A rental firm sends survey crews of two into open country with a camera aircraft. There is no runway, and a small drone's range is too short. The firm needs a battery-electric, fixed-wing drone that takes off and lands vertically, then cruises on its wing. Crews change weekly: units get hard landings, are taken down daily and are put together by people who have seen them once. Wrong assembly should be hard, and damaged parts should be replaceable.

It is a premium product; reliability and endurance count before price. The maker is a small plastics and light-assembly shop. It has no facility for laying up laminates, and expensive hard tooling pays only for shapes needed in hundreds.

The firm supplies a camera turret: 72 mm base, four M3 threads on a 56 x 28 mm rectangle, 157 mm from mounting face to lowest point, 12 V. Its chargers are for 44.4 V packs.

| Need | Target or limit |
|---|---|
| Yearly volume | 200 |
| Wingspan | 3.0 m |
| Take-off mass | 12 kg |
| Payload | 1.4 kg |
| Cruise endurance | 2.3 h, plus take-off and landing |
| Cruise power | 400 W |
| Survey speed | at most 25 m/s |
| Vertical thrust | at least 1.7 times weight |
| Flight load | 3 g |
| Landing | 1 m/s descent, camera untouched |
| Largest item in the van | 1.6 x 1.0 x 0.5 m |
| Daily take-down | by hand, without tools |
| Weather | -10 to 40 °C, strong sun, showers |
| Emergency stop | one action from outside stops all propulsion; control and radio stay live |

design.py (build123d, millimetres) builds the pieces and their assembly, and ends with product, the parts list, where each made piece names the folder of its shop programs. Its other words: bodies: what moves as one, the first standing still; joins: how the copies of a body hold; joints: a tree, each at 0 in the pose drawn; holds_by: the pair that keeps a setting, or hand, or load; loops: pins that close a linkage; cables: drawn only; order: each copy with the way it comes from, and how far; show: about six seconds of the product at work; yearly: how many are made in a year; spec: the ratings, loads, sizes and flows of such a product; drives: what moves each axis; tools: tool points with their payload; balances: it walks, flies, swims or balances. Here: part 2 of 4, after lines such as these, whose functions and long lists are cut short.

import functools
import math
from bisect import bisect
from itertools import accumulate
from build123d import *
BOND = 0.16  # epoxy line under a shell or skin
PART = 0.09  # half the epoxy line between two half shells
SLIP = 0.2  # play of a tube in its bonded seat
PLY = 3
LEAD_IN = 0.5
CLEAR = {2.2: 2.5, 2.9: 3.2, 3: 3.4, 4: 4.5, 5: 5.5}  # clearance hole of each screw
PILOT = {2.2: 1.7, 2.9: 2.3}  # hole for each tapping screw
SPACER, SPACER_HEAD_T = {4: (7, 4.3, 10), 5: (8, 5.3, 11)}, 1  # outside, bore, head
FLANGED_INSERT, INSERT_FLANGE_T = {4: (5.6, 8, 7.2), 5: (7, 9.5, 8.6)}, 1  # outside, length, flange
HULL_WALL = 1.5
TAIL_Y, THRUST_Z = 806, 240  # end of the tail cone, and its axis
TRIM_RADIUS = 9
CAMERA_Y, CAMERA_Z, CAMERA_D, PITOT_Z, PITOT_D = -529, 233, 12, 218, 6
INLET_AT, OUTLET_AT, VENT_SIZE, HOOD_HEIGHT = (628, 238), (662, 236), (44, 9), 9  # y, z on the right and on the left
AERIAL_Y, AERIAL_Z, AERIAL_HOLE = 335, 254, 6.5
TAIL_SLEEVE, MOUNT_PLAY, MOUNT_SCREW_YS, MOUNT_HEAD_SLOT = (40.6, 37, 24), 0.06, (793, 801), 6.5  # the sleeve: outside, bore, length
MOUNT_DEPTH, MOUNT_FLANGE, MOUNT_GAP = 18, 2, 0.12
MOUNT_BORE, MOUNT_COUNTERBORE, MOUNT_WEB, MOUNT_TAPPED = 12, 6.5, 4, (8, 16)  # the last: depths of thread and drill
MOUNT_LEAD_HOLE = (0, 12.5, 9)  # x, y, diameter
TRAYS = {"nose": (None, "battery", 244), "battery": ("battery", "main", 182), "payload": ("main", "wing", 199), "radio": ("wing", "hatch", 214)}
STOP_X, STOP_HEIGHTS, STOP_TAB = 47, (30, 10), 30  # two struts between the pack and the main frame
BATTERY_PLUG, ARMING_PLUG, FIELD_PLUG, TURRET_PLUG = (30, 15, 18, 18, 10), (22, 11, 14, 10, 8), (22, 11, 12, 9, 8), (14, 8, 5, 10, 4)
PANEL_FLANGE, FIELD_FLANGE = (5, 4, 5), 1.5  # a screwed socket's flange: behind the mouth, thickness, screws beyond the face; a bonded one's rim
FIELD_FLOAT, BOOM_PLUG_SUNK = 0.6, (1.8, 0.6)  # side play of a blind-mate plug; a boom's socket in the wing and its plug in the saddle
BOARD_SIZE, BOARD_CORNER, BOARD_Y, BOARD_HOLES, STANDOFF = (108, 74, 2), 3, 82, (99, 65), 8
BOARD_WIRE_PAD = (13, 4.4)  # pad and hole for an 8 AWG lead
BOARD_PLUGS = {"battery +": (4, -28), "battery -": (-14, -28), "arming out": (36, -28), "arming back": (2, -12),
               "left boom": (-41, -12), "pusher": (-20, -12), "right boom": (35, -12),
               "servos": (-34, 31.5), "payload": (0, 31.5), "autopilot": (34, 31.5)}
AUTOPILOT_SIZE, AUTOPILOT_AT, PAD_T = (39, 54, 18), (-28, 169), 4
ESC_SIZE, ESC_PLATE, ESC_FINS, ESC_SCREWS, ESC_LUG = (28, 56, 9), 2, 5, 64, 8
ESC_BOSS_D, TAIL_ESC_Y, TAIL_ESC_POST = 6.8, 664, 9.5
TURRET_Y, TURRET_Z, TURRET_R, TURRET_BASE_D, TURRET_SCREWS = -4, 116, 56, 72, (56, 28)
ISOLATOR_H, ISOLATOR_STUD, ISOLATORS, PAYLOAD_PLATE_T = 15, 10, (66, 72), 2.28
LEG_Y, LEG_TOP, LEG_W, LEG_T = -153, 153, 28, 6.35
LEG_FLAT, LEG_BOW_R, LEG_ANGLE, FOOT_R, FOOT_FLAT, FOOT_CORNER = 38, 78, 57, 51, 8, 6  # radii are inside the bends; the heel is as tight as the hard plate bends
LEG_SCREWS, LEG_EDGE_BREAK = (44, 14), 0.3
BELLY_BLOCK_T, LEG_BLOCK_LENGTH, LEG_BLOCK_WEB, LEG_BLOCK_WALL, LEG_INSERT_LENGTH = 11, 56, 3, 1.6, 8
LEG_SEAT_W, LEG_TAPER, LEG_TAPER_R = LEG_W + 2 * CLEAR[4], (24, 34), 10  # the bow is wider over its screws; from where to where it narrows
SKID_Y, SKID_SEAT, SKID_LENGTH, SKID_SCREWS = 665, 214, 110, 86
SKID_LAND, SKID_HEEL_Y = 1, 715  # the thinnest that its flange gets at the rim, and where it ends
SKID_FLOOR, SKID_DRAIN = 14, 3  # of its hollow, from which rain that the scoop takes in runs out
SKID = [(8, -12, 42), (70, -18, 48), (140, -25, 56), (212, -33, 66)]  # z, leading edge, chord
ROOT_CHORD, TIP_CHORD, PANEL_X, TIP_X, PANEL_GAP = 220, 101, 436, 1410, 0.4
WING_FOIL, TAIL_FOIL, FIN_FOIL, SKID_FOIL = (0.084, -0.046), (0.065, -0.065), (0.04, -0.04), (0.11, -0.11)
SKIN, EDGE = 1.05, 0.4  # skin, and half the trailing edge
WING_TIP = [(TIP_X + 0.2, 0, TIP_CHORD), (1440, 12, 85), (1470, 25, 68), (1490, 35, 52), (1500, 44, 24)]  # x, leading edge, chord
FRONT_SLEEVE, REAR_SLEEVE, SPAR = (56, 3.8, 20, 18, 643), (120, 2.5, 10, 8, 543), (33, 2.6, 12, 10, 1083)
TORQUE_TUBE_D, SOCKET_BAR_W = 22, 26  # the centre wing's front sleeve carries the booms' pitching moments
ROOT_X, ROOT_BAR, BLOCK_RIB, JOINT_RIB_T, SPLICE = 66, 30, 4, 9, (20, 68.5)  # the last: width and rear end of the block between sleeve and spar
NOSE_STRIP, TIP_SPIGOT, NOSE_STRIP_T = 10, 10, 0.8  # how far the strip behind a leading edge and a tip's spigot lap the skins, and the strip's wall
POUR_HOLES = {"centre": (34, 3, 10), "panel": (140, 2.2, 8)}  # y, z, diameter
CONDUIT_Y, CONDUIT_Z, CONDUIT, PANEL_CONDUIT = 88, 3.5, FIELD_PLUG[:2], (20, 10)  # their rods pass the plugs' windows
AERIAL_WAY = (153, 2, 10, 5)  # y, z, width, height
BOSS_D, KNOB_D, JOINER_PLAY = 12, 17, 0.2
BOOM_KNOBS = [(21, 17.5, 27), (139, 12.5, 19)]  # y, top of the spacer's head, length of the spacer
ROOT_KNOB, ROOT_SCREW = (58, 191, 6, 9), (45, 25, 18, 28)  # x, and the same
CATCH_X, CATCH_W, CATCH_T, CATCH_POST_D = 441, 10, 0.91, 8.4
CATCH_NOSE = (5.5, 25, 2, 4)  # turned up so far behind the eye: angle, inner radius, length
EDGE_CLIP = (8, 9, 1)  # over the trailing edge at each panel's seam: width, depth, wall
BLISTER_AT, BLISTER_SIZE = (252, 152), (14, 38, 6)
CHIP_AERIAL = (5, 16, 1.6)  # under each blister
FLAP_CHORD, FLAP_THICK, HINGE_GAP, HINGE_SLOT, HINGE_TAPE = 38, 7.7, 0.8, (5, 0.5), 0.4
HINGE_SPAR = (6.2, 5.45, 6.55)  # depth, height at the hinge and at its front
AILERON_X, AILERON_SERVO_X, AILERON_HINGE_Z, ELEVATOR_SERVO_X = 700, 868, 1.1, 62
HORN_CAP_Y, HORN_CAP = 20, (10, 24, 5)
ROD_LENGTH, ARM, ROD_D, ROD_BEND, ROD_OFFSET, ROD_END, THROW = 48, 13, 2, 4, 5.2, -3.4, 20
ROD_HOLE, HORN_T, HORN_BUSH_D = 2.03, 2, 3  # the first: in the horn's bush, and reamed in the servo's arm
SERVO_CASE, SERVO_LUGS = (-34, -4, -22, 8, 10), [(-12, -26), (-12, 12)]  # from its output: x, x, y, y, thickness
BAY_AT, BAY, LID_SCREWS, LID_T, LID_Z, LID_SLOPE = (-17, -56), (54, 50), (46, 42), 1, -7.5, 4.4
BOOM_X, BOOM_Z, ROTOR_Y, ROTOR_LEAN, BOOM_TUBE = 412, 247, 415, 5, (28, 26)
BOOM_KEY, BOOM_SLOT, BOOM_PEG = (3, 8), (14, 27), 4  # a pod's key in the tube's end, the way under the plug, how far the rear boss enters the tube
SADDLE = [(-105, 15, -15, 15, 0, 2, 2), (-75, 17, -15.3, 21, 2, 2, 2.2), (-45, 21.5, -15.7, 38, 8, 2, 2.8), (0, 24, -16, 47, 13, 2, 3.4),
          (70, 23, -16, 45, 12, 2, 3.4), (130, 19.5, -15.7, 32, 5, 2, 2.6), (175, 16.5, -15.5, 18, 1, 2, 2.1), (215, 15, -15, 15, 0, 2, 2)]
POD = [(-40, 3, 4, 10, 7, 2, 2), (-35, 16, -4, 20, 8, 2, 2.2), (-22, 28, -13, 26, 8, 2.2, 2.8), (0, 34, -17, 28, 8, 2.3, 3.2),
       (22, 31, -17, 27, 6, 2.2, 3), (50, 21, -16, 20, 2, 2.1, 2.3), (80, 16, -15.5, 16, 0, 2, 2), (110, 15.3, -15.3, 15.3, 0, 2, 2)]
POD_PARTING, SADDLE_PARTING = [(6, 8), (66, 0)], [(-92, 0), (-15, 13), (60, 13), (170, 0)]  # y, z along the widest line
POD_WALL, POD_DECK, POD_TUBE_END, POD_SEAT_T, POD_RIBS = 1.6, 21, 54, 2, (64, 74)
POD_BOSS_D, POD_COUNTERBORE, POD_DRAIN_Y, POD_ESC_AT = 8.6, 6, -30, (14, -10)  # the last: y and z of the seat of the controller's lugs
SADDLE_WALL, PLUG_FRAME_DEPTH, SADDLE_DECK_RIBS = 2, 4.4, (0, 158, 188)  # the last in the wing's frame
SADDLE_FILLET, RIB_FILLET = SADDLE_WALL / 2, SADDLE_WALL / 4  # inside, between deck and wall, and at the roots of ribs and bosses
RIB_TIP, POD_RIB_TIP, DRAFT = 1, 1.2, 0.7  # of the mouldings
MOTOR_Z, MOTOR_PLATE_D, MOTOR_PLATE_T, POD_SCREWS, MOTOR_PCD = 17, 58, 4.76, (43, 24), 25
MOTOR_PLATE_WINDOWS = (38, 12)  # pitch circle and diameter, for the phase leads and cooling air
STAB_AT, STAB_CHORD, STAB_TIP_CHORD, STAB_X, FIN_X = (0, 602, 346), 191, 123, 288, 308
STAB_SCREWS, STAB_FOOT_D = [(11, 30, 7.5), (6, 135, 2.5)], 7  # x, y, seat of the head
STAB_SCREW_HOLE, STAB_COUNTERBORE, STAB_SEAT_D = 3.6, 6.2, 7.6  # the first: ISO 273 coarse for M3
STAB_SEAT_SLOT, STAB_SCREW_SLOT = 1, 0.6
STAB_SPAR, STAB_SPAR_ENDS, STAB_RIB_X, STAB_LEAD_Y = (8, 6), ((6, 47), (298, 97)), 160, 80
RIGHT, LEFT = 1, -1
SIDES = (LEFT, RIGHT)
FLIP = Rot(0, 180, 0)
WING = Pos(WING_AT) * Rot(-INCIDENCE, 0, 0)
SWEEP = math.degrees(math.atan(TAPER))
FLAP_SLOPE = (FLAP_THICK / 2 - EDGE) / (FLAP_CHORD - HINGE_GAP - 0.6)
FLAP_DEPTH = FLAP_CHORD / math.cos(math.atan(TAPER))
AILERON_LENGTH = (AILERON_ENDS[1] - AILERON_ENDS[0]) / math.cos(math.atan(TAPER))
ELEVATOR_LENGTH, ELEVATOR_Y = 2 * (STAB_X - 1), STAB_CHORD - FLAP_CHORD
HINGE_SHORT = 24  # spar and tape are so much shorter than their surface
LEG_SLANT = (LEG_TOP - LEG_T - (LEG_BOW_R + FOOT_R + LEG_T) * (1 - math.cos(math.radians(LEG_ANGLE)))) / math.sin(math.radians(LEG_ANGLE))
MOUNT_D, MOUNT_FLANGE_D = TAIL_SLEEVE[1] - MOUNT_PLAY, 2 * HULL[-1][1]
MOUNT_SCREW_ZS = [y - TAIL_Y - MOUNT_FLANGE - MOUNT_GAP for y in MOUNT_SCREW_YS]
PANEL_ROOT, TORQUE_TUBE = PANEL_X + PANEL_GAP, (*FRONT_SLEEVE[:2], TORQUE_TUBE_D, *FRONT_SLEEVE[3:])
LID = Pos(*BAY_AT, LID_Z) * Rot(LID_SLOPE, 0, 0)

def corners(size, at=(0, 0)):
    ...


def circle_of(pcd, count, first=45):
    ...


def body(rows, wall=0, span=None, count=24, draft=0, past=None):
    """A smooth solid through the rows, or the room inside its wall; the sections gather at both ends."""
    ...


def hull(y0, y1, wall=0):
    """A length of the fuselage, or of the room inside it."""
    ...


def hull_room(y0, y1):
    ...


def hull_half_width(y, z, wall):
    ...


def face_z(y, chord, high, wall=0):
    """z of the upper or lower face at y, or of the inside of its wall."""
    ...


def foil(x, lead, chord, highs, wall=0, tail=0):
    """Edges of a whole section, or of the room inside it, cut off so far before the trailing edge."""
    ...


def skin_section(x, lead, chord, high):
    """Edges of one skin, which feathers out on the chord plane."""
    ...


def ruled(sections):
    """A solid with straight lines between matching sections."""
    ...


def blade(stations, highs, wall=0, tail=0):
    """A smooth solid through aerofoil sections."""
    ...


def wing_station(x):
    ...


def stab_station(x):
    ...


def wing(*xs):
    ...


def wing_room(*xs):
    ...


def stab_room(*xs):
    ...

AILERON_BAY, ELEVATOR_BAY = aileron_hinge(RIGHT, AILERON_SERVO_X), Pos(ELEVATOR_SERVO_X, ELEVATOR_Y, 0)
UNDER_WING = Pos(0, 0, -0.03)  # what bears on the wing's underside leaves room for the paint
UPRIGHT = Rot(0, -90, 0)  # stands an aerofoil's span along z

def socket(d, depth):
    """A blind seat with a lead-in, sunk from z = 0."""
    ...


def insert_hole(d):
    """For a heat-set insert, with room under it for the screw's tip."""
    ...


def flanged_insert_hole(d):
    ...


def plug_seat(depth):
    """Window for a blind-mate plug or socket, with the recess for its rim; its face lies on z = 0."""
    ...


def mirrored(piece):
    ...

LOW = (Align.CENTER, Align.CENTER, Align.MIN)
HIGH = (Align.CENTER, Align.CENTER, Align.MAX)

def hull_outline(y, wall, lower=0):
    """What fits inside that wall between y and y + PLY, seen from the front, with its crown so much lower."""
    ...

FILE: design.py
def make_nose_block():
    """Holds the forward camera and the pitot tube."""
    with BuildPart() as block:
        add(hull_room(-526, -508))
        split(bisect_by=Plane.XY.offset(CAMERA_Z + 4), keep=Keep.BOTTOM)
        with BuildSketch(Plane.XZ.offset(500)):
            for z, d in ((CAMERA_Z, CAMERA_D), (PITOT_Z, PITOT_D)):
                with Locations((0, z)):
                    Circle((d + SLIP) / 2)
        extrude(amount=40, mode=Mode.SUBTRACT)
    return block.part


LEG_SPOTS = corners(LEG_SCREWS, (0, LEG_Y))
SKID_SPOTS = [(0, TAIL_ESC_Y + end * SKID_SCREWS / 2) for end in SIDES]
ESC_SPOTS = [(0, end * ESC_SCREWS / 2) for end in SIDES]


def belly_block(y, length, seat, spots, pockets, height=BELLY_BLOCK_T):
    """A backing block in the keel, with a flat seat and inserts from below."""
    with BuildPart() as block:
        add(hull_room(y - length / 2, y + length / 2))
        with Locations((0, y, seat)):
            Box(170, length + 2, height, align=LOW, mode=Mode.INTERSECT)
        with BuildSketch(Plane.XY.offset(seat + 3)):
            for x, width, along in pockets:
                with Locations((x, y)):
                    RectangleRounded(width, along, 3)
        extrude(amount=10, mode=Mode.SUBTRACT)
        with Locations(*[Pos(*spot, seat) * FLIP for spot in spots]):
            add(insert_hole(4), mode=Mode.SUBTRACT)
    return block.part


def make_leg_block():
    """A flanged bulkhead from the keel to the battery tray, which takes the legs' thrust; ribs stand over the screws and under the battery stops."""
    foot, top = LEG_TOP + BELLY_BLOCK_T, TRAYS["battery"][2] - BOND
    inside = hull_outline(LEG_Y + LEG_BLOCK_LENGTH / 2, HULL_WALL + BOND + LEG_BLOCK_WALL)
    with BuildPart() as block:
        add(belly_block(LEG_Y, LEG_BLOCK_LENGTH, LEG_TOP, LEG_SPOTS, [(0, 30, 46)], top - LEG_TOP))
        with BuildSketch(*[Plane((0, LEG_Y + end * LEG_BLOCK_WEB / 2, 0), (-end, 0, 0), (0, end, 0)) for end in SIDES]):
            with Locations((0, foot)):
                Rectangle(170, top - LEG_BLOCK_WALL - foot, align=(Align.CENTER, Align.MIN))
            add(inside, mode=Mode.INTERSECT)
            with Locations(*[(side * x, foot) for side in SIDES for x in (LEG_SCREWS[0] / 2, STOP_X)]):
                Rectangle(LEG_BLOCK_WALL, top - foot, align=(Align.CENTER, Align.MIN), mode=Mode.SUBTRACT)
        extrude(amount=LEG_BLOCK_LENGTH / 2, mode=Mode.SUBTRACT)
    return block.part


def make_skid_block():
    """The pusher's controller comes out through its window, on the skid."""
    with BuildPart() as block:
        add(belly_block(SKID_Y, SKID_LENGTH + 6, SKID_SEAT, SKID_SPOTS, [(0, 34, 76)]))
        with BuildSketch(Plane.XY.offset(SKID_SEAT)):
            with Locations((0, TAIL_ESC_Y)):
                RectangleRounded(ESC_SIZE[0] + 1, ESC_SIZE[1] + 1, 2)
                SlotCenterToCenter(ESC_SCREWS, ESC_LUG + 1, 90)
        extrude(amount=12, mode=Mode.SUBTRACT)
    return block.part


def leg_seat():
    """The bow's flat middle, seen from above."""
    with BuildSketch() as seat:
        with BuildLine():
            edge = FilletPolyline((0, LEG_SEAT_W / 2), (LEG_TAPER[0], LEG_SEAT_W / 2), (LEG_TAPER[1], LEG_W / 2), (LEG_FLAT, LEG_W / 2), radius=LEG_TAPER_R)
            Polyline(edge @ 1, (LEG_FLAT, 0), (0, 0), edge @ 0)
        make_face()
        mirror(about=Plane.YZ)
        mirror(about=Plane.XZ)
    return seat.sketch


def make_leg_bow():
    with BuildPart() as bow:
        with BuildSketch(Plane.XZ):
            with BuildLine():
                flat = Line((0, LEG_TOP - LEG_T / 2), (LEG_FLAT, LEG_TOP - LEG_T / 2))
                arch = JernArc(flat @ 1, flat % 1, LEG_BOW_R + LEG_T / 2, -LEG_ANGLE)
                slant = PolarLine(arch @ 1, LEG_SLANT, -LEG_ANGLE)
                heel = JernArc(slant @ 1, slant % 1, FOOT_R + LEG_T / 2, LEG_ANGLE)
                foot = PolarLine(heel @ 1, FOOT_FLAT, 0)
            trace(line_width=LEG_T)
            mirror(about=Plane.YZ)
        extrude(amount=LEG_W / 2, both=True)
        extrude(Plane.XY.offset(LEG_TOP) * leg_seat(), amount=LEG_T, dir=(0, 0, -1))
        fillet([e for e in bow.edges().filter_by(Axis.Z) if abs(e.center().X) > (foot @ 1).X - 0.1], FOOT_CORNER)
        chamfer(bow.faces().filter_by(Axis.Y).edges().filter_by(Axis.Z, reverse=True), LEG_EDGE_BREAK)
        with Locations(*[(x, y, LEG_TOP) for x, y in corners(LEG_SCREWS)]):
            Hole(CLEAR[4] / 2)
    return bow.part


def make_tail_skid():
    """The third foot, which keeps the pusher off the ground and carries its controller"""
    stations = [(z, SKID_Y + lead, chord) for z, lead, chord in SKID]
    _, toe, sole = stations[0]
    front, rear = SKID_Y - SKID_LENGTH / 2, SKID_Y + SKID_LENGTH / 2 - TRIM_RADIUS
    rim = [(hull_half_width(y, SKID_SEAT - SKID_LAND, 0), y) for y in (front + (rear - front) * k / 10 for k in range(11))]
    left_rim = [(-x, y) for x, y in rim]
    with BuildPart() as skid:
        with BuildSketch(Plane.YZ):
            with Locations((SKID_Y, SKID_SEAT - 20)):
                RectangleRounded(SKID_LENGTH - 0.6, 40, TRIM_RADIUS)
        extrude(amount=50, both=True)
        add(hull(SKID_Y - 60, SKID_Y + 60), mode=Mode.INTERSECT)
        with BuildSketch():
            with BuildLine():
                Spline(*rim)
                ThreePointArc(rim[-1], (0, SKID_HEEL_Y), left_rim[-1])
                Spline(*left_rim)
                Line(left_rim[0], rim[0])
            make_face()
        extrude(amount=THRUST_Z, mode=Mode.INTERSECT)
        add(UPRIGHT * blade(stations, SKID_FOIL))
        with Locations((0, toe + sole / 2, 0)):
            with BuildPart(mode=Mode.PRIVATE) as shoe:
                Box(14, sole + 6, 10, align=LOW)
                fillet(shoe.edges(), 3.5)
            add(shoe.part)
        add(UPRIGHT * blade([(SKID_FLOOR, *stations[0][1:]), *stations[1:-1], (SKID_SEAT + 1, *stations[-1][1:])], SKID_FOIL, 1.6, 0.3), mode=Mode.SUBTRACT)
        with Locations(Pos(0, toe + sole / 2, SKID_FLOOR) * Rot(0, 90, 0)):
            Hole(SKID_DRAIN / 2)
        with Locations(*[Pos(*spot, SKID_SEAT - 3) * FLIP for spot in SKID_SPOTS]):
            Hole(CLEAR[4] / 2, 5)
            Cylinder(4.2, 20, align=LOW, mode=Mode.SUBTRACT)
        with Locations(*[(x, TAIL_ESC_Y + y, SKID_SEAT + TAIL_ESC_POST) for x, y in ESC_SPOTS]):
            Cylinder(ESC_BOSS_D / 2, TAIL_ESC_POST + 3, align=HIGH)
            Hole(PILOT[2.9] / 2, TAIL_ESC_POST)
    return skid.part


def hood(vent, mouth, tail):
    """Over a cooling slot of the right flank: open so far behind the slot's middle, and sunk into the skin at its tail."""
    y, z = vent
    front, rear = sorted((y + mouth, y + tail))
    x = hull_half_width(rear, z, 0) - 3
    rows = sorted((v, hull_half_width(v, z, 0) - x + height, z - half, z + half, z, 2.6, 2.6) for v, height, half in ((y + mouth, HOOD_HEIGHT, 9), (y, 0.8 * HOOD_HEIGHT, 9), (y + tail, 1, 7)))
    with BuildPart() as cowl:
        with Locations((x, 0, 0)):
            add(body(rows, count=8))
            add(body(rows, 1.2, sorted((y + 1.01 * mouth, y + 0.8 * tail)), 8), mode=Mode.SUBTRACT)
        add(Pos(0.12, 0, 0) * hull(front - 5, rear + 5), mode=Mode.SUBTRACT)
    return cowl.part


def make_air_scoop():
    """Opens forward, ahead of the pusher's controller."""
    return hood(INLET_AT, -14, 50)


def make_vent_guard():
    """Opens to the rear, and so draws the air across the controller's fins."""
    return mirrored(hood(OUTLET_AT, 26, -50))


def make_tail_sleeve():
    """Bonded into the end of the tail cone, which it ties together; the pusher mount is screwed to it."""
    outside, bore, length = TAIL_SLEEVE
    with BuildPart() as sleeve:
        with Locations((0, 0, -MOUNT_FLANGE)):
            Cylinder(outside / 2, length, align=HIGH)
            add(socket(bore, length), mode=Mode.SUBTRACT)
        with Locations(*[Location((0, 0, z), (0, 90, 0)) for z in MOUNT_SCREW_ZS]):
            Cylinder(CLEAR[3] / 2, 2 * outside, mode=Mode.SUBTRACT)
    return sleeve.part


def make_pusher_mount():
    """Plugs into the tail sleeve; the motor stands on z = 0 and the plug points to -z."""
    with BuildPart() as mount:
        Cylinder(MOUNT_FLANGE_D / 2, MOUNT_FLANGE, align=HIGH)
        Cylinder(MOUNT_D / 2, MOUNT_FLANGE + MOUNT_DEPTH, align=HIGH)
        chamfer(mount.edges().group_by(Axis.Z)[0], LEAD_IN)
        Hole(MOUNT_BORE / 2)
        with Locations(MOUNT_LEAD_HOLE[:2]):
            Hole(MOUNT_LEAD_HOLE[2] / 2)
        with Locations(*[Pos(x, y, -MOUNT_FLANGE - MOUNT_DEPTH) * FLIP for x, y in circle_of(MOTOR_PCD, 4)]):
            CounterBoreHole(CLEAR[3] / 2, MOUNT_COUNTERBORE / 2, MOUNT_FLANGE + MOUNT_DEPTH - MOUNT_WEB)
        with Locations(*[Location((side * MOUNT_D / 2, 0, z), (0, side * 90, 0)) for side in SIDES for z in MOUNT_SCREW_ZS]):
            Cylinder(1.5, MOUNT_TAPPED[0], align=HIGH, mode=Mode.SUBTRACT)  # M3
            Cylinder(1.25, MOUNT_TAPPED[1], align=HIGH, mode=Mode.SUBTRACT)
    return mount.part


def make_payload_plate():
    with BuildPart() as plate:
        with BuildSketch():
            RectangleRounded(ISOLATORS[0] + 16, ISOLATORS[1] + 16, 8)
            Circle(14, mode=Mode.SUBTRACT)
            with Locations((0, -31), (0, 31)):
                SlotOverall(40, 12, mode=Mode.SUBTRACT)
            with Locations(*corners(ISOLATORS)):
                Circle(CLEAR[4] / 2, mode=Mode.SUBTRACT)
            with Locations(*corners(TURRET_SCREWS)):
                Circle(CLEAR[3] / 2, mode=Mode.SUBTRACT)
        extrude(amount=PAYLOAD_PLATE_T)
    return plate.part


def make_power_board():
    with BuildPart() as board:
        with BuildSketch():
            RectangleRounded(*BOARD_SIZE[:2], BOARD_CORNER)
            with Locations(*corners(BOARD_HOLES)):
                Circle(1.6, mode=Mode.SUBTRACT)
            with Locations(*[BOARD_PLUGS[pad] for pad in ("battery +", "battery -", "arming out", "arming back")]):
                Circle(BOARD_WIRE_PAD[1] / 2, mode=Mode.SUBTRACT)
        extrude(amount=BOARD_SIZE[2])
    return board.part


def make_damping_pad():
    with BuildPart() as pad:
        with BuildSketch():
            RectangleRounded(*AUTOPILOT_SIZE[:2], 3)
            RectangleRounded(AUTOPILOT_SIZE[0] - 20, AUTOPILOT_SIZE[1] - 20, 3, mode=Mode.SUBTRACT)
        extrude(amount=PAD_T)
    return pad.part


# ================================================================ wing
def skin(stations, high, cutouts=None):
    """The upper or lower skin through those stations, with what is trimmed out of it."""
    with BuildPart() as sheet:
        add(ruled([skin_section(*station, high) for station in stations]))
        split(bisect_by=Plane.XY.offset(math.copysign(PART, high)), keep=Keep.TOP if high > 0 else Keep.BOTTOM)
        extrude(cutouts, amount=30, both=True, mode=Mode.SUBTRACT)
    return sheet.part


def centre_cutouts(upper):
    with BuildSketch() as cutouts:
        for side in SIDES:
            for x, y in [*((BOOM_X, y) for y, *_ in BOOM_KNOBS), ROOT_KNOB[:2], ROOT_SCREW[:2]]:
                with Locations((side * x, y)):
                    Circle(((BOSS_D if upper else SPACER[5][0]) + 0.6) / 2)
            if upper:
                with Locations((side * BLISTER_AT[0], BLISTER_AT[1])):
                    Circle(AERIAL_HOLE / 2)
            else:
                with Locations((side * BOOM_X, CONDUIT_Y)):
                    RectangleRounded(FIELD_PLUG[1] + 2 * FIELD_FLANGE + 1, FIELD_PLUG[0] + 2 * FIELD_FLANGE + 1, 2)
        if not upper:
            with Locations((0, CONDUIT_Y)):
                RectangleRounded(110, 38, 8)
    return cutouts.sketch


def bay_window(place):
    """The opening under a servo, seen along z."""
    middle = place * Pos(*BAY_AT, LID_Z)
    with BuildSketch() as window:
        with Locations((middle.position.X, middle.position.Y)):
            RectangleRounded(BAY[0] + 0.4, BAY[1] + 0.4, 4, rotation=math.degrees(math.atan2(place.x_axis.direction.Y, place.x_axis.direction.X)))
    return window.sketch


def panel_cutouts(upper):
    hinge = lambda x: (x, wing_station(x)[2] - FLAP_DEPTH - HINGE_GAP)
    with BuildSketch() as cutouts:
        Polygon(hinge(AILERON_X), hinge(TIP_X + 8), (TIP_X + 8, ROOT_CHORD - 20), (AILERON_X, ROOT_CHORD - 20), align=None)
        fillet(cutouts.vertices().group_by(Axis.X)[0].sort_by(Axis.Y)[0], 1.8)
        if upper:
            SlotCenterPoint((PANEL_X, BOOM_KNOBS[0][0]), (CATCH_X, BOOM_KNOBS[0][0]), CATCH_POST_D + 0.6)
        else:
            add(bay_window(AILERON_BAY))
    return cutouts.sketch


CENTRE_STATIONS = [wing_station(x) for x in (-PANEL_X, PANEL_X)]
PANEL_STATIONS = [wing_station(x) for x in (PANEL_ROOT, TIP_X)]
STAB_STATIONS = [stab_station(x) for x in (-STAB_X, 0, STAB_X)]


def make_centre_skin(upper):
    return skin(CENTRE_STATIONS, WING_FOIL[not upper], centre_cutouts(upper))


def make_panel_skin(upper, side):
    right = skin(PANEL_STATIONS, WING_FOIL[not upper], panel_cutouts(upper))
    return right if side == RIGHT else mirrored(right)


RIB = Location(Plane.YZ)  # stands a flat rib across the span


def rib_outline(station, highs, tail):
    return Face(RIB.inverse() * Wire(foil(0, *station[1:], highs, SKIN + BOND, tail)))


def behind_nose(lead=0):
    """The room behind a nose strip, seen along the span."""
    with BuildSketch() as room:
        with Locations((lead + NOSE_STRIP + 0.3, 0)):
            Rectangle(ROOT_CHORD, 60, align=(Align.MIN, Align.CENTER))
    return room.sketch


def nose_hollow(stations, highs, depth=NOSE_STRIP + 2):
    """The room inside a nose strip, to that depth behind the leading edge."""
    wall, sections = SKIN + BOND + NOSE_STRIP_T, []
    for x, lead, chord in stations:
        upper, lower = ([Vector(x, lead + y, face_z(y, chord, high, wall)) for y in (wall + (depth - wall) * k * k for k in (0.4, 0.7, 1))] for high in highs)
        nose = Vector(x, lead + wall + 0.1, (upper[0].Z + lower[0].Z) / 4)
        sections.append([Edge.make_spline([*upper[::-1], nose, *lower], parameters=list(range(7))), Edge.make_line(lower[-1], upper[-1])])
    return ruled(sections)


STAB_SWEEP = math.degrees(math.atan((STAB_CHORD - STAB_TIP_CHORD) / STAB_X))
# Nose strips: the aerofoil's station and faces, the strip's ends along the leading edge, and that edge's sweep
NOSE_STRIPS = {"centre": (wing_station, WING_FOIL, ROOT_X + 0.1, 2 * BOOM_X - PANEL_X - 0.1, 0), "panel": (wing_station, WING_FOIL, PANEL_ROOT + JOINT_RIB_T + 0.1, TIP_X - TIP_SPIGOT, 0),
               "stabiliser": (stab_station, TAIL_FOIL, 20, STAB_X - 4, STAB_SWEEP)}

def make_nose_strip(name):
    """Laps the seam between upper and lower skin from inside; x runs along the leading edge."""
    station, highs, x0, x1, sweep_back = NOSE_STRIPS[name]
    stations = [station(x) for x in (x0 - 8, x1 + 8)]
    with BuildPart() as strip:
        add(Rot(0, 0, -sweep_back) * ruled([foil(*s, highs, SKIN + BOND, s[2] / 3) for s in stations]))
        with Locations((x0, NOSE_STRIP, 0)):
            Box(x1 - x0, 20, 40, align=(Align.MIN, Align.MAX, Align.CENTER), mode=Mode.INTERSECT)
        add(Rot(0, 0, -sweep_back) * nose_hollow(stations, highs), mode=Mode.SUBTRACT)
    return strip.part


def make_left_nose_strip():
    return mirrored(make_nose_strip("panel"))


def tube_holes(*tubes, play=SLIP):
    """Seen along the span."""
    with BuildSketch() as holes:
        for y, z, d, *_ in tubes:
            with Locations((y, z)):
                Circle((d + play) / 2)
    return holes.sketch


def centre_ways():
    """For the leads to booms and panels, and for an aerial's."""
    with BuildSketch() as ways:
        for y, z, *size in ((CONDUIT_Y, CONDUIT_Z, *CONDUIT), AERIAL_WAY):
            with Locations((y, z)):
                SlotOverall(*size)
    return ways.sketch


def spacer_boss(x, y, top, spacer, thread):
    """Boss and bore round a spacer, whose head bears on the boss."""
    boss = Pos(x, y, 0) * Solid.make_cylinder(BOSS_D / 2, top - SPACER_HEAD_T)
    return boss.chamfer(LEAD_IN, None, boss.edges().group_by(Axis.Z)[-1]), Pos(x, y, top - spacer) * Solid.make_cylinder((SPACER[thread][0] + SLIP) / 2, spacer)


def make_root_block():
    """Two ribs and two webs that take the four wing screws, and two broad sockets for the torque tube."""
    (front_x, front_y, *_), (_, rear_y, *_) = ROOT_SCREW, ROOT_KNOB
    bosses, bores = zip(*[spacer_boss(side * x, *rest) for x, *rest in ((*ROOT_SCREW, 4), (*ROOT_KNOB, 5)) for side in SIDES])
    with BuildPart() as block:
        with BuildSketch(Plane.XY.offset(-15)):
            for side in SIDES:
                for x, y, *size in ((ROOT_X - BLOCK_RIB / 2, ROOT_CHORD / 2, BLOCK_RIB, ROOT_CHORD), (ROOT_X - ROOT_BAR / 2, TORQUE_TUBE[0], ROOT_BAR, SOCKET_BAR_W), (front_x, front_y + 12, BLOCK_RIB, 24)):
                    with Locations((side * x, y)):
                        Rectangle(*size)
            for y, web in ((front_y, 2.5), (rear_y, BOSS_D + 1)):
                with Locations((0, y)):
                    Rectangle(2 * ROOT_X, web)
            with Locations((-front_x, front_y), (front_x, front_y)):
                Circle(BOSS_D / 2 + 1)
        extrude(amount=40)
        add(wing_room(-80, 80), mode=Mode.INTERSECT)
        extrude(Plane.YZ * (tube_holes(TORQUE_TUBE, REAR_SLEEVE) + centre_ways()), amount=80, both=True, mode=Mode.SUBTRACT)
        add(bosses)
        add(bores, mode=Mode.SUBTRACT)
    return block.part


BOOM_SOCKET = Pos(0, CONDUIT_Y, face_z(CONDUIT_Y, ROOT_CHORD, WING_FOIL[1]) + BOOM_PLUG_SUNK[0]) * FLIP * Rot(0, 0, 90)


def make_boom_block():
    """End of the centre wing: grips the torque tube, and takes the boom's two hand screws and both sockets."""
    half, front_y = PANEL_X - BOOM_X, BOOM_KNOBS[0][0]
    bosses, bores = zip(*[spacer_boss(0, *knob, 5) for knob in BOOM_KNOBS])
    with BuildPart() as block:
        with BuildSketch(Plane.XY.offset(-15)):
            with Locations(*[(side * (half - BLOCK_RIB / 2), ROOT_CHORD / 2) for side in SIDES]):
                Rectangle(BLOCK_RIB, ROOT_CHORD)
            with Locations(*[(0, y) for y, *_ in BOOM_KNOBS]):
                Rectangle(2 * half, BLOCK_RIB)
                Circle(BOSS_D / 2 + 1)
            with Locations((0, TORQUE_TUBE[0])):
                Rectangle(2 * half, SOCKET_BAR_W)
            with Locations((0, front_y + 12)):
                Rectangle(BLOCK_RIB, 24)
        extrude(amount=40)
        with Locations((0, CONDUIT_Y, -12)):
            Box(2 * half, FIELD_PLUG[0] + 8, 9, align=LOW)
        add(wing_room(-half - 1, half + 1), mode=Mode.INTERSECT)
        extrude(Plane.YZ * (tube_holes(TORQUE_TUBE, REAR_SLEEVE) + tube_holes(POUR_HOLES["centre"], play=0) + centre_ways()), amount=half, both=True, mode=Mode.SUBTRACT)
        with Locations(BOOM_SOCKET, *[Pos(side * half, CONDUIT_Y, CONDUIT_Z) * Rot(0, 0, 90 - 90 * side) * RIB for side in SIDES]):
            add(plug_seat(FIELD_PLUG[2]), mode=Mode.SUBTRACT)
        add(bosses)
        add(bores, mode=Mode.SUBTRACT)
    return block.part


@functools.cache
def make_right_joint_rib():
    """Root of an outer panel: holds its three tubes and its plug, and has the post for the catch, level with the boom's front spacer."""
    y, top, _ = BOOM_KNOBS[0]
    with BuildPart() as rib:
        add(wing_room(PANEL_ROOT, PANEL_ROOT + JOINT_RIB_T))
        with Locations((CATCH_X, y, top)):
            Cylinder(CATCH_POST_D / 2, top, align=HIGH)
            add(insert_hole(3), mode=Mode.SUBTRACT)
        extrude(Plane.YZ.offset(PANEL_X) * (tube_holes(FRONT_SLEEVE, REAR_SLEEVE, SPAR) + tube_holes(POUR_HOLES["panel"], play=0)), amount=20, mode=Mode.SUBTRACT)
        with Locations(Pos(PANEL_ROOT, CONDUIT_Y, CONDUIT_Z) * Rot(0, 0, 180) * RIB):
            add(plug_seat(JOINT_RIB_T), mode=Mode.SUBTRACT)
    return rib.part


def make_left_joint_rib():
    return mirrored(make_right_joint_rib())


SPLICE_X, SPAR_RIB_X = FRONT_SLEEVE[4] - SPLICE[0], SPAR[4] - PLY


def make_splice_block():
    """Round the front sleeve's end: hands the spar's load over to it. Both panels take the same one."""
    with BuildPart() as block:
        with BuildSketch():
            add(rib_outline(wing_station(FRONT_SLEEVE[4]), WING_FOIL, 26))
            with Locations((NOSE_STRIP + 0.3, 0)):
                Rectangle(SPLICE[1] - NOSE_STRIP - 0.3, 60, align=(Align.MIN, Align.CENTER), mode=Mode.INTERSECT)
            add(tube_holes(FRONT_SLEEVE, SPAR), mode=Mode.SUBTRACT)
        extrude(amount=SPLICE[0], dir=(0, 0, 1))
    return block.part


def spar_rib_window():
    """The foam rises through it."""
    chord = wing_station(SPAR[4])[2]
    y = 0.45 * chord
    with BuildSketch() as window:
        with Locations((y, sum(face_z(y, chord, high) for high in WING_FOIL) / 2)):
            SlotOverall(0.22 * chord, 0.05 * chord)
    return window.sketch


def make_spar_rib():
    """Holds the spar's outer end while the foam is poured."""
    with BuildPart() as rib:
        with BuildSketch():
            add(rib_outline(wing_station(SPAR[4]), WING_FOIL, FLAP_DEPTH + HINGE_GAP + HINGE_SPAR[0] + 0.15))
            add(behind_nose(), mode=Mode.INTERSECT)
            add([tube_holes(SPAR), spar_rib_window()], mode=Mode.SUBTRACT)
        extrude(amount=PLY, dir=(0, 0, 1))
    return rib.part


def foam(name):
    """Poured into the closed wing while its moulds hold it: it keeps the skins from buckling. The tubes are waxed and slide in it.
    Waxed rods leave the cable ways: they are drawn out through boom blocks and joint ribs, before leads and plugs go in."""
    station, highs, x0, x1, _ = NOSE_STRIPS[name]
    with BuildPart() as core:
        add(wing_room(x0, x1))
        extrude(Plane.YZ * behind_nose(), amount=TIP_X, mode=Mode.INTERSECT)
        add(Pos(0, 0.1, 0) * nose_hollow([station(x) for x in (x0, x1)], highs))
    return core.part


@functools.cache
def make_right_centre_core():
    with BuildPart() as core:
        add(foam("centre"))
        extrude(Plane.YZ * (tube_holes(TORQUE_TUBE, REAR_SLEEVE) + centre_ways()), amount=PANEL_X, mode=Mode.SUBTRACT)
        with Locations((*BLISTER_AT, AERIAL_WAY[1])):
            Cylinder(AERIAL_HOLE / 2, 20, align=LOW, mode=Mode.SUBTRACT)
    return core.part


def make_left_centre_core():
    return mirrored(make_right_centre_core())


CONDUIT_END = (AILERON_BAY * Pos(BAY_AT[0] - BAY[0] / 2 + 2, BAY_AT[1], 0)).position


@functools.cache
def make_right_panel_core():
    spar_front = lambda x: (x, wing_station(x)[2] - FLAP_DEPTH - HINGE_GAP - HINGE_SPAR[0] - 0.3)
    with BuildPart() as core:
        add(foam("panel"))
        with BuildSketch():
            Polygon(spar_front(AILERON_X - 1), spar_front(TIP_X + 8), (TIP_X + 8, ROOT_CHORD), (AILERON_X - 1, ROOT_CHORD), align=None)
            with Locations((SPLICE_X - 0.1, NOSE_STRIP + 0.2)):
                Rectangle(SPLICE[0] + SLIP, SPLICE[1] - NOSE_STRIP, align=Align.MIN)
        extrude(amount=30, both=True, mode=Mode.SUBTRACT)
        with BuildSketch(Plane(AILERON_BAY * Pos(*BAY_AT, 0))):
            RectangleRounded(BAY[0] + 6 + SLIP, BAY[1] + 6 + SLIP, 6)
        extrude(amount=30, both=True, mode=Mode.SUBTRACT)
        extrude(Plane.YZ.offset(SPAR_RIB_X - 0.1) * (behind_nose(-0.1) - spar_rib_window()), amount=PLY + SLIP, dir=(1, 0, 0), mode=Mode.SUBTRACT)
        for tube in (FRONT_SLEEVE, REAR_SLEEVE, SPAR):
            extrude(Plane.YZ * tube_holes(tube), amount=tube[4] + 0.1, mode=Mode.SUBTRACT)
        for x, y, z in ((PANEL_ROOT, CONDUIT_Y, CONDUIT_Z), CONDUIT_END):
            with BuildSketch(Plane.YZ.offset(x)):
                with Locations((y, z)):
                    SlotOverall(*PANEL_CONDUIT)
        loft(mode=Mode.SUBTRACT)
    return core.part


def make_left_panel_core():
    return mirrored(make_right_panel_core())


CATCH_REACH = CATCH_X - BOOM_X


def catch_blank(nose):
    """Seen from above, with so much strip in front of the eye."""
    with BuildSketch() as blank:
        with Locations((-nose, 0)):
            RectangleRounded(nose + CATCH_REACH + CATCH_POST_D / 2, CATCH_W, 3, align=(Align.MIN, Align.CENTER))
        Circle(CLEAR[5] / 2, mode=Mode.SUBTRACT)
        with Locations((CATCH_REACH, 0)):
            Circle(CLEAR[3] / 2, mode=Mode.SUBTRACT)
    return blank.sketch


def make_panel_catch():
    """Screwed to the outer panel; its nose rides up onto the spacer's head, and the boom's front hand screw passes through its eye."""
    flat, angle, radius, length = CATCH_NOSE
    with BuildPart() as catch:
        extrude(catch_blank(flat + length), amount=CATCH_T)
        split(bisect_by=Plane.YZ.offset(-flat))
        bend = Axis((-flat, 0, CATCH_T + radius), (0, 1, 0))
        revolve(catch.faces().sort_by(Axis.X)[0], bend, angle)
        add((extrude(catch_blank(flat + length), amount=CATCH_T, mode=Mode.PRIVATE).split(Plane.YZ.offset(-flat), Keep.BOTTOM)).rotate(bend, angle))
    return catch.part


def make_edge_clip():
    """Bonded to a panel's trailing edge; it slides over the centre wing's and lines the two up."""
    width, depth, wall = EDGE_CLIP
    with BuildPart() as clip:
        with Locations((0, ROOT_CHORD - depth, 0.2)):
            Box(width, depth + 1.5 * wall, face_z(ROOT_CHORD - depth, ROOT_CHORD, WING_FOIL[0]) - face_z(ROOT_CHORD - depth, ROOT_CHORD, WING_FOIL[1]) + 2 * wall + SLIP, align=(Align.CENTER, Align.MIN, Align.CENTER))
        fillet(clip.edges().filter_by(Axis.X).group_by(Axis.Y)[-1], 1.5 * wall)
        add(Pos(0, 0.1, 0) * ruled([foil(x, 0, ROOT_CHORD, WING_FOIL, -0.1) for x in (-width, width)]), mode=Mode.SUBTRACT)
    return clip.part


def make_sleeve_plug(sleeve):
    with BuildPart() as plug:
        Cylinder((sleeve[3] - SLIP) / 2, PLY, align=LOW)
    return plug.part


@functools.cache
def make_right_tip():
    x, _, chord = WING_TIP[0]
    with BuildPart() as tip:
        add(wing_room(x - TIP_SPIGOT, x + 0.5))  # spigot
        with Locations((x, chord - FLAP_DEPTH - 3, 0)):
            Box(40, 60, 20, align=(Align.CENTER, Align.MIN, Align.CENTER), mode=Mode.SUBTRACT)
        add(blade(WING_TIP, WING_FOIL))
        add(ruled([foil(*station, WING_FOIL, wall, 0.38 * station[2]) for station, wall in (((x - 11, 1, chord - 12), 1.8), (WING_TIP[2], 1.2))]), mode=Mode.SUBTRACT)
    return tip.part


def make_left_tip():
    return mirrored(make_right_tip())


def teardrop(width, length, height):
    """Half a drop on z = 0, with its blunt end toward -y."""
    rows = [(-0.45 * length, 1, -1, 1, 0, 2, 2), (-0.3 * length, 0.36 * width, -0.7 * height, 0.7 * height, 0, 2, 2),
            (0, width / 2, -height, height, 0, 2, 2), (0.55 * length, 1.5, -1.5, 1.5, 0, 2, 2)]
    with BuildPart() as drop:
        add(Pos(0, 0, -0.3) * body(rows, count=12))
        split(bisect_by=Plane.XY)
    return drop.part


def make_blister():
    """Cover over a receiver aerial on the wing's back."""
    with BuildPart() as blister:
        add(teardrop(*BLISTER_SIZE))
        with BuildSketch():
            RectangleRounded(AERIAL_HOLE, CHIP_AERIAL[1] + 2, 1.5)
        extrude(amount=CHIP_AERIAL[2] + 0.6, mode=Mode.SUBTRACT)
    return blister.part


# ================================================================ control surfaces
def flap_half(y):
    return EDGE + FLAP_SLOPE * (FLAP_CHORD - y)


def flap_section():
    (depth, slot), nose = HINGE_SLOT, HINGE_GAP
    upper = [(nose + depth, slot / 2), (nose, slot / 2), (nose, 2), (nose + 0.6, FLAP_THICK / 2), (FLAP_CHORD, EDGE)]
    cells = [[(a, 1 - flap_half(a)), (b, 1 - flap_half(b)), (b, flap_half(b) - 1), (a, flap_half(a) - 1)] for a, b in ((7, 15), (16, 26))]
    return [(y, -z) for y, z in upper] + upper[::-1], cells


def hinge_spar_section():
    (depth, back, front), (deep, slot) = HINGE_SPAR, HINGE_SLOT
    upper = [(-HINGE_GAP - depth, front / 2), (-HINGE_GAP, back / 2), (-HINGE_GAP, slot / 2), (-HINGE_GAP - deep, slot / 2)]
    return [(y, -z) for y, z in upper] + upper[::-1], []


def profile(outline, cells, length, mitre=0):
    """A length of profile along x, with parallel ends."""
    slant = math.tan(math.radians(mitre)) * 50
    with BuildPart() as bar:
        with BuildSketch(Plane.YZ):
            Polygon(*outline, align=None)
            for cell in cells:
                Polygon(*cell, align=None, mode=Mode.SUBTRACT)
        extrude(amount=length / 2 + 10, both=True)
        with BuildSketch():
            Polygon((-length / 2 - slant, -50), (length / 2 - slant, -50), (length / 2 + slant, 50), (-length / 2 + slant, 50), align=None)
        extrude(amount=10, both=True, mode=Mode.INTERSECT)
    return bar.part


def make_aileron():
    return profile(*flap_section(), AILERON_LENGTH, -SWEEP)


def make_elevator():
    return profile(*flap_section(), ELEVATOR_LENGTH)


def make_hinge_spar(flap_length):
    return profile(*hinge_spar_section(), round(flap_length - HINGE_SHORT))


def make_hinge_tape(flap_length):
    """Aramid strip, bonded into the slots of spar and surface."""
    with BuildPart() as tape:
        Box(round(flap_length - HINGE_SHORT), 2 * (HINGE_GAP + HINGE_SLOT[0]) - 0.4, HINGE_TAPE, align=LOW)
    return tape.part


def make_horn_cap():
    """Stiffens the aileron's upper wall over the horn."""
    return teardrop(*HORN_CAP)


def make_horn():
    under = lambda y: -flap_half(y) - 0.05
    with BuildPart() as horn:
        with BuildSketch(Plane.YZ):
            Polygon((2.5, under(2.5) - 1.2), (22, under(22) - 1.2), (22, under(22)), (2.5, under(2.5)), align=None)
        extrude(amount=7, both=True)
        with BuildSketch(Plane.YZ):
            Polygon((-2, -ARM + 1.5), (1.8, -ARM - 1.8), (20, under(20) - 1), (3, under(3) - 1), align=None)
            with Locations((0, -ARM)):
                Circle(2.7)
                Circle((HORN_BUSH_D + SLIP / 2) / 2, mode=Mode.SUBTRACT)
        extrude(amount=HORN_T / 2, both=True)
    return horn.part


def make_pushrod():
    """Wire with two legs: through the servo's arm at y = -ROD_LENGTH, through the horn at y = 0."""
    with BuildPart() as rod:
        with BuildLine():
            FilletPolyline((ROD_END, 0), (ROD_OFFSET, 0), (ROD_OFFSET, -ROD_LENGTH), (ROD_END, -ROD_LENGTH), radius=ROD_BEND)
        with BuildSketch(Plane.YZ.offset(ROD_END)):
            Circle(ROD_D / 2)
        sweep()
    return rod.part


def servo_frame(room):
    """Frame between the skins round a servo, with posts for its lugs and its lid."""
    lugs = [(x, y - ROD_LENGTH) for x, y in SERVO_LUGS]
    with BuildPart() as frame:
        with BuildSketch(Plane.XY.offset(-20)):
            with Locations(BAY_AT):
                RectangleRounded(BAY[0] + 6, BAY[1] + 6, 6)
                RectangleRounded(BAY[0] + 1, BAY[1] + 1, 4, mode=Mode.SUBTRACT)
        extrude(amount=40)
        with Locations(LID):
            with Locations(*corners((LID_SCREWS[0] + 2, LID_SCREWS[1] + 2))):
                Cylinder(4.4, 30, align=LOW)
        with Locations(*[(x, BAY_AT[1] + math.copysign(BAY[1] / 2 - 3, y - BAY_AT[1]), 1) for x, y in lugs]):
            Box(8, 10, 15, align=LOW)
        with Locations(*[(x, y, 1) for x, y in lugs]):
            Box(8, 6, 15, align=LOW)
        add(room, mode=Mode.INTERSECT)
        with Locations(*[(x, y, 0) for x, y in lugs]):
            Cylinder(PILOT[2.2] / 2, 30, mode=Mode.SUBTRACT)
        with Locations(LID):
            with Locations(*corners(LID_SCREWS)):
                Cylinder(PILOT[2.2] / 2, 16, mode=Mode.SUBTRACT)
        with Locations(Location((BAY_AT[0] - BAY[0] / 2, BAY_AT[1], 0), (0, 90, 0))):  # way for the lead and its plug
            Cylinder(4.5, 10, mode=Mode.SUBTRACT)
    return frame.part


@functools.cache
def make_right_servo_frame():
    return servo_frame(AILERON_BAY.inverse() * wing_room(AILERON_SERVO_X - 70, AILERON_SERVO_X + 30))


def make_left_servo_frame():
    return mirrored(make_right_servo_frame())


def make_tail_servo_frame():
    return servo_frame(ELEVATOR_BAY.inverse() * stab_room(5, ELEVATOR_SERVO_X + 30))


def make_servo_lid():
    with BuildPart() as lid:
        with BuildSketch():
            RectangleRounded(BAY[0] - 0.4, BAY[1] - 0.8, 3.8)
            with Locations(*corners(LID_SCREWS)):
                Circle(CLEAR[2.2] / 2, mode=Mode.SUBTRACT)
            with Locations((-BAY_AT[0], -ROD_LENGTH - BAY_AT[1])):
                RectangleRounded(4, 17, 1, mode=Mode.SUBTRACT)
        extrude(amount=LID_T)
    return lid.part


# ================================================================ booms
WING_OVER_BOOM = Pos(0, 0, -BOOM_Z) * WING
BOOM_PLUG = Pos(0, CONDUIT_Y, face_z(CONDUIT_Y, ROOT_CHORD, WING_FOIL[1]) - BOOM_PLUG_SUNK[1]) * Rot(0, 0, 90)
SADDLE_INSERTS = [Pos(0, y, top - spacer) for y, top, spacer in BOOM_KNOBS]
POD_SPOTS, POD_SEAT, POD_ESC = corners(POD_SCREWS), MOTOR_Z - MOTOR_PLATE_T, Pos(0, *POD_ESC_AT) * FLIP
TUBE_SEAT_R, TUBE_STOP_R, DRAFT_SLOPE = (BOOM_TUBE[0] + SLIP) / 2, BOOM_TUBE[1] / 2 - 1, math.tan(math.radians(DRAFT))
BOOM_UNDER_WING = WING_OVER_BOOM.inverse()


def beyond(parting, way):
    """The room of the upper (way 1) or lower (way -1) half shell, from its side of the epoxy line."""
    line = [(y, z + way * PART) for y, z in [(-300, parting[0][1]), *parting, (300, parting[-1][1])]]
    with BuildPart() as room:
        with BuildSketch(Plane.YZ):
            Polygon(*line, (300, way * 100), (-300, way * 100), align=None)
        extrude(amount=80, both=True)
    return room.part


def ribs(ys, tip, way, thickness=RIB_TIP):
    """Drafted ribs across x that end at z = tip and thicken upward (way 1) or downward (way -1)."""
    with BuildPart() as row:
        with BuildSketch(Plane.XY.offset(tip)):
            with Locations(*[(0, y) for y in ys]):
                Rectangle(80, thickness)
        extrude(amount=way * 45, taper=-DRAFT)
    return row.part


def pin(d, length):
    """A drafted boss or core that ends at z = 0 and thickens downward."""
    return Pos(0, 0, -length) * Solid.make_cone(d / 2 + length * DRAFT_SLOPE, d / 2, length)


def along_boom(radius, y0, y1):
    return Solid.make_cylinder(radius, y1 - y0, Plane((0, y0, 0), (1, 0, 0), (0, 1, 0)))


def saddle_seat():
    return along_boom(TUBE_SEAT_R, SADDLE[0][0] - 5, SADDLE[-1][0] + 5)


def saddle_room():
    return body(SADDLE, SADDLE_WALL, (SADDLE[0][0] + 8, SADDLE[-1][0] - 15), 20)


def under_wing(depth):
    """What must go from a saddle for it to lie so far under the wing, in the wing's frame."""
    with BuildPart() as over:
        add(Pos(0, 0, -depth) * UNDER_WING * wing(-40, 40))
        with Locations((0, 0, -0.8 - depth)):
            Box(78, 700, 60, align=LOW)
    return over.part


def make_lower_saddle_shell():
    """A fairing under the boom tube, which runs right through and is bonded along its keel and in both necks."""
    with BuildPart() as shell:
        add(body(SADDLE))
        add([saddle_room(), saddle_seat()], mode=Mode.SUBTRACT)
        add(beyond(SADDLE_PARTING, -1), mode=Mode.INTERSECT)
    return shell.part


def plug_window(more, top, bottom):
    """So much wider than the boom's plug, between those heights over its shoulder, and drafted toward the bottom."""
    with BuildPart() as window:
        with BuildSketch(Plane(BOOM_PLUG * Pos(0, 0, bottom))):
            RectangleRounded(*(size + 2 * more for size in FIELD_PLUG[:2]), 1 + more)
        extrude(amount=top - bottom, taper=-DRAFT)
    return window.part


SADDLE_PEG = SADDLE_INSERTS[1] * Pos(0, 0, -FLANGED_INSERT[5][1] - BOOM_PEG) * FLIP


def saddle_peg():
    return SADDLE_PEG * pin(BOSS_D, FLANGED_INSERT[5][1] + BOOM_PEG - 0.5)


def saddle_pockets():
    """The rooms between the upper shell's deck, ribs and bosses, with their corners rounded."""
    upper = BOOM_UNDER_WING * beyond(SADDLE_PARTING, 1)
    with BuildPart() as solids:
        add(ribs([*SADDLE_DECK_RIBS, *(y for y, *_ in BOOM_KNOBS)], -42, 1))
        add([SADDLE_INSERTS[0] * Pos(0, 0, -FLANGED_INSERT[5][1] - 0.5) * FLIP * pin(BOSS_D, 14), saddle_peg(), plug_window(FIELD_FLANGE + 1.4, 2, -PLUG_FRAME_DEPTH)])
    with BuildPart() as pockets:
        add(BOOM_UNDER_WING * saddle_room())
        add(under_wing(SADDLE_WALL), mode=Mode.SUBTRACT)
        fillet(pockets.edges(Select.NEW), SADDLE_FILLET)
        add(Pos(0, 0, -SADDLE_WALL) * upper, mode=Mode.INTERSECT)
        add(solids.part, mode=Mode.SUBTRACT)
        roots = [e for e in pockets.edges(Select.NEW) if upper.is_inside(e.center())]
        beside_bosses = [e for e in pockets.edges(Select.LAST) if abs(e.center().X) < BOSS_D and e.bounding_box().size.Z > PLUG_FRAME_DEPTH and e not in roots]
        fillet(roots + beside_bosses, RIB_FILLET)
    return pockets.part


def make_upper_saddle_shell():
    """Its deck bears on the wing's underside and takes the inserts of the two hand screws; its ribs cradle the tube, and the rear boss pegs it."""
    length = FLANGED_INSERT[5][1]
    with BuildPart() as shell:
        add(BOOM_UNDER_WING * body(SADDLE))
        add(saddle_pockets(), mode=Mode.SUBTRACT)
        add(BOOM_UNDER_WING * beyond(SADDLE_PARTING, 1), mode=Mode.INTERSECT)
        add(BOOM_UNDER_WING * saddle_seat() - saddle_peg(), mode=Mode.SUBTRACT)
        add([under_wing(0), plug_window(SLIP / 2, 0, -6), plug_window(FIELD_FLANGE + SLIP / 2, 3, -FIELD_FLANGE)], mode=Mode.SUBTRACT)
        split(bisect_by=Plane((BOOM_UNDER_WING * Pos(0, SADDLE[0][0], 1)).position, z_dir=(0, 1, 0)))
        with Locations(*SADDLE_INSERTS):
            add(flanged_insert_hole(5), mode=Mode.SUBTRACT)
            Cylinder(FLANGED_INSERT[5][0] / 2, 3 * length, align=HIGH, mode=Mode.SUBTRACT)
    return shell.part


BOOM_END = ROTOR_Y - POD_TUBE_END


def make_boom_tube(side):
    """One tube from pod to pod. The notches in its ends take the pods' keys and so set the rotors' lean"""
    (key_w, key_length), (outside, bore) = BOOM_KEY, BOOM_TUBE
    with BuildPart() as tube:
        add(along_boom(outside / 2, -BOOM_END, BOOM_END) - along_boom(bore / 2, -BOOM_END, BOOM_END))
        with Locations(*[Rot(0, side * ROTOR_LEAN, 0) * Pos(0, end * BOOM_END, 0) for end in SIDES]):
            Box(key_w + 0.1, 2 * key_length + SLIP, outside, align=HIGH, mode=Mode.SUBTRACT)
        with Locations(WING_OVER_BOOM * SADDLE_PEG):
            Cylinder((BOSS_D + SLIP + 0.1) / 2, 16, mode=Mode.SUBTRACT)
        with BuildSketch():
            with Locations((0, (WING_OVER_BOOM * BOOM_PLUG).position.Y)):
                RectangleRounded(*BOOM_SLOT, 5)
        extrude(amount=outside, mode=Mode.SUBTRACT)
    return tube.part


def pod_room():
    return body(POD, POD_WALL, (POD[0][0] + POD_WALL + 0.2, POD[-1][0] - 14), 18)


def pod_seat():
    return along_boom(TUBE_SEAT_R, POD_TUBE_END - 0.1, POD[-1][0] + 5)


def lug_pockets(more=0, deeper=0, draft=DRAFT):
    """The recesses in a pod's floor for the controller's two lugs, or with more the blocks round them."""
    with BuildPart() as pockets:
        with BuildSketch(Plane(POD_ESC).offset(-deeper)):
            with Locations(*[(0, end * (ESC_SIZE[1] + ESC_LUG) / 2) for end in SIDES]):
                RectangleRounded(ESC_LUG + 0.6 + 2 * more, ESC_LUG + 1 + 2 * more, 1 + more)
        extrude(amount=12, taper=-draft)
    return pockets.part


def controller_window():
    with BuildPart() as window:
        with BuildSketch(Plane(POD_ESC)):
            RectangleRounded(ESC_SIZE[0] + 0.6, ESC_SIZE[1] + 0.6, 2)
        extrude(amount=10, both=True)
    return window.part


def make_lower_pod_shell():
    """Its four bosses carry the motor plate; the controller is screwed into its floor from below, fins out. The boom comes from +y."""
    key_w, key_length = BOOM_KEY
    with BuildPart() as solids:
        add([ribs([POD_TUBE_END - POD_RIB_TIP, *POD_RIBS], -1, -1, POD_RIB_TIP), lug_pockets(POD_WALL, POD_WALL)])
        with Locations(*[(x, y, POD_SEAT) for x, y in POD_SPOTS]):
            add(pin(POD_BOSS_D, 35))
        with Locations(*[POD_ESC * Pos(x, y, -ESC_SIZE[2]) * FLIP for x, y in ESC_SPOTS]):
            add(pin(ESC_BOSS_D, ESC_SIZE[2]))
    with BuildPart() as shell:
        add(body(POD))
        add(pod_room() - solids.part, mode=Mode.SUBTRACT)
        add([pod_seat(), along_boom(TUBE_STOP_R, POD_TUBE_END - 2, POD_TUBE_END + 3), controller_window(), lug_pockets()], mode=Mode.SUBTRACT)
        add(beyond(POD_PARTING, -1) + [Pos(x, y, POD_SEAT + 1) * pin(POD_BOSS_D + 1, 12) for x, y in POD_SPOTS], mode=Mode.INTERSECT)
        with Locations((0, POD_TUBE_END - POD_RIB_TIP, -TUBE_STOP_R - 0.1)):
            Box(key_w, key_length + POD_RIB_TIP, 2.8, align=(Align.CENTER, Align.MIN, Align.MAX))
        with Locations(*[(x, y, POD_SEAT - POD_SEAT_T) for x, y in POD_SPOTS]):
            add(pin(POD_COUNTERBORE, 35), mode=Mode.SUBTRACT)
            Cylinder(CLEAR[3] / 2, 10, mode=Mode.SUBTRACT)
        with Locations(*[POD_ESC * Pos(*spot) for spot in ESC_SPOTS]):
            Cylinder(PILOT[2.9] / 2, ESC_SIZE[2], align=HIGH, mode=Mode.SUBTRACT)
        with Locations((0, POD_DRAIN_Y, 2)):
            add(pin(5, 20), mode=Mode.SUBTRACT)
    return shell.part


def make_upper_pod_shell():
    """Closes the pod round the motor."""
    with BuildPart() as solids:
        add(ribs(POD_RIBS, 0, 1, POD_RIB_TIP))
        with Locations((0, 0, POD_DECK - POD_WALL)):
            Box(90, 200, 40, align=LOW)
    with BuildPart() as shell:
        add(body(POD))
        add(pod_room() - solids.part, mode=Mode.SUBTRACT)
        add(pod_seat(), mode=Mode.SUBTRACT)
        add(beyond(POD_PARTING, 1), mode=Mode.INTERSECT)
        split(bisect_by=Plane.XY.offset(POD_DECK), keep=Keep.BOTTOM)
        with Locations((0, 0, POD_DECK)):
            Hole(MOTOR_PLATE_D / 2 + 0.4, 2 * POD_WALL)
    return shell.part


def make_motor_plate():
    with BuildPart() as plate:
        with BuildSketch():
            Circle(MOTOR_PLATE_D / 2)
            Circle(6, mode=Mode.SUBTRACT)
            with Locations(*circle_of(MOTOR_PLATE_WINDOWS[0], 4, 0)):
                Circle(MOTOR_PLATE_WINDOWS[1] / 2, mode=Mode.SUBTRACT)
        extrude(amount=MOTOR_PLATE_T)
        with Locations(*circle_of(MOTOR_PCD, 4)):
            Hole(CLEAR[3] / 2)
        with Locations(*POD_SPOTS):
            Hole(1.5)  # M3
    return plate.part


# ================================================================ tail
STAB_SPOTS = [(side * x, y, z) for x, y, z in STAB_SCREWS for side in SIDES]
STAB_INSERTS = [Pos(x, y, round(face_z(y, STAB_CHORD, TAIL_FOIL[1]) - 0.6, 1)) for x, y, _ in STAB_SPOTS]


def stab_cutouts(upper):
    with BuildSketch() as cutouts:
        with Locations(*[spot[:2] for spot in STAB_SPOTS]):
            Circle(3.25 if upper else STAB_FOOT_D / 2 + 0.25)
        if not upper:
            add(bay_window(ELEVATOR_BAY))
            with Locations((0, STAB_LEAD_Y)):
                Circle(5)
    return cutouts.sketch


def make_stab_skin(upper):
    with BuildPart() as sheet:
        add(skin(STAB_STATIONS, TAIL_FOIL[not upper], stab_cutouts(upper)))
        split(bisect_by=Plane.XZ.offset(HINGE_GAP - ELEVATOR_Y))
    return sheet.part


def stab_spar_place(side):
    """At the inner end of a spar tube, z along it."""
    a, b = (Vector(side * x, y) for x, y in STAB_SPAR_ENDS)
    return Location(Plane(a, z_dir=b - a))


STAB_SPAR_LENGTH = round(math.dist(*STAB_SPAR_ENDS))

def make_stab_block():
    """Its four feet pass through the lower skin and bear on the saddle's inserts."""
    with BuildPart() as block:
        with BuildSketch():
            Rectangle(13, 2 * STAB_CHORD)
            for x, y, _ in STAB_SCREWS:
                SlotCenterPoint((0, y), (x, y), STAB_FOOT_D + 2.5)
        extrude(amount=20, both=True)
        add(stab_room(-20, 0, 20), mode=Mode.INTERSECT)
        with Locations(*STAB_INSERTS):
            Cylinder(STAB_FOOT_D / 2, 5, align=LOW)
        with BuildSketch(Plane.YZ):
            with Locations((STAB_LEAD_Y + 12, 0)):
                SlotOverall(60, 10)
        extrude(amount=10, both=True, mode=Mode.SUBTRACT)
        for side in SIDES:
            with Locations(stab_spar_place(side) * Pos(0, 0, 26)):
                Cylinder(STAB_SPAR[0] / 2 + 2, 29, align=HIGH)
                add(socket(STAB_SPAR[0] + SLIP, 26.1), mode=Mode.SUBTRACT)
        with Locations((0, STAB_LEAD_Y, 0)):
            Cylinder(4.5, 20, align=HIGH, mode=Mode.SUBTRACT)
        with Locations(*STAB_SPOTS[:2]):
            Hole(STAB_SCREW_HOLE / 2)
            Cylinder(STAB_COUNTERBORE / 2, 20, align=LOW, mode=Mode.SUBTRACT)
        for width, depth in ((STAB_SCREW_HOLE, -20), (STAB_COUNTERBORE, 20)):
            with BuildSketch(*[Pos(spot) for spot in STAB_SPOTS[2:]]):
                SlotCenterToCenter(STAB_SCREW_SLOT, width, 90)
            extrude(amount=depth, mode=Mode.SUBTRACT)
    return block.part


def make_stab_rib():
    (x0, y0), (x1, y1) = STAB_SPAR_ENDS
    slope = (y1 - y0) / (x1 - x0)
    with BuildPart() as rib:
        with BuildSketch():
            add(rib_outline(stab_station(STAB_RIB_X + PLY), TAIL_FOIL, FLAP_CHORD + HINGE_GAP + HINGE_SPAR[0] + 0.05))
            add(behind_nose(stab_station(STAB_RIB_X + PLY)[1] + 0.3), mode=Mode.INTERSECT)
            with Locations((y0 + slope * (STAB_RIB_X + PLY / 2 - x0), 0)):
                SlotOverall(STAB_SPAR[0] + SLIP + 0.7, STAB_SPAR[0] + SLIP, mode=Mode.SUBTRACT)
            with Locations((105, 0)):
                SlotOverall(36, 6, mode=Mode.SUBTRACT)
        extrude(amount=PLY, dir=(0, 0, 1))
    return rib.part
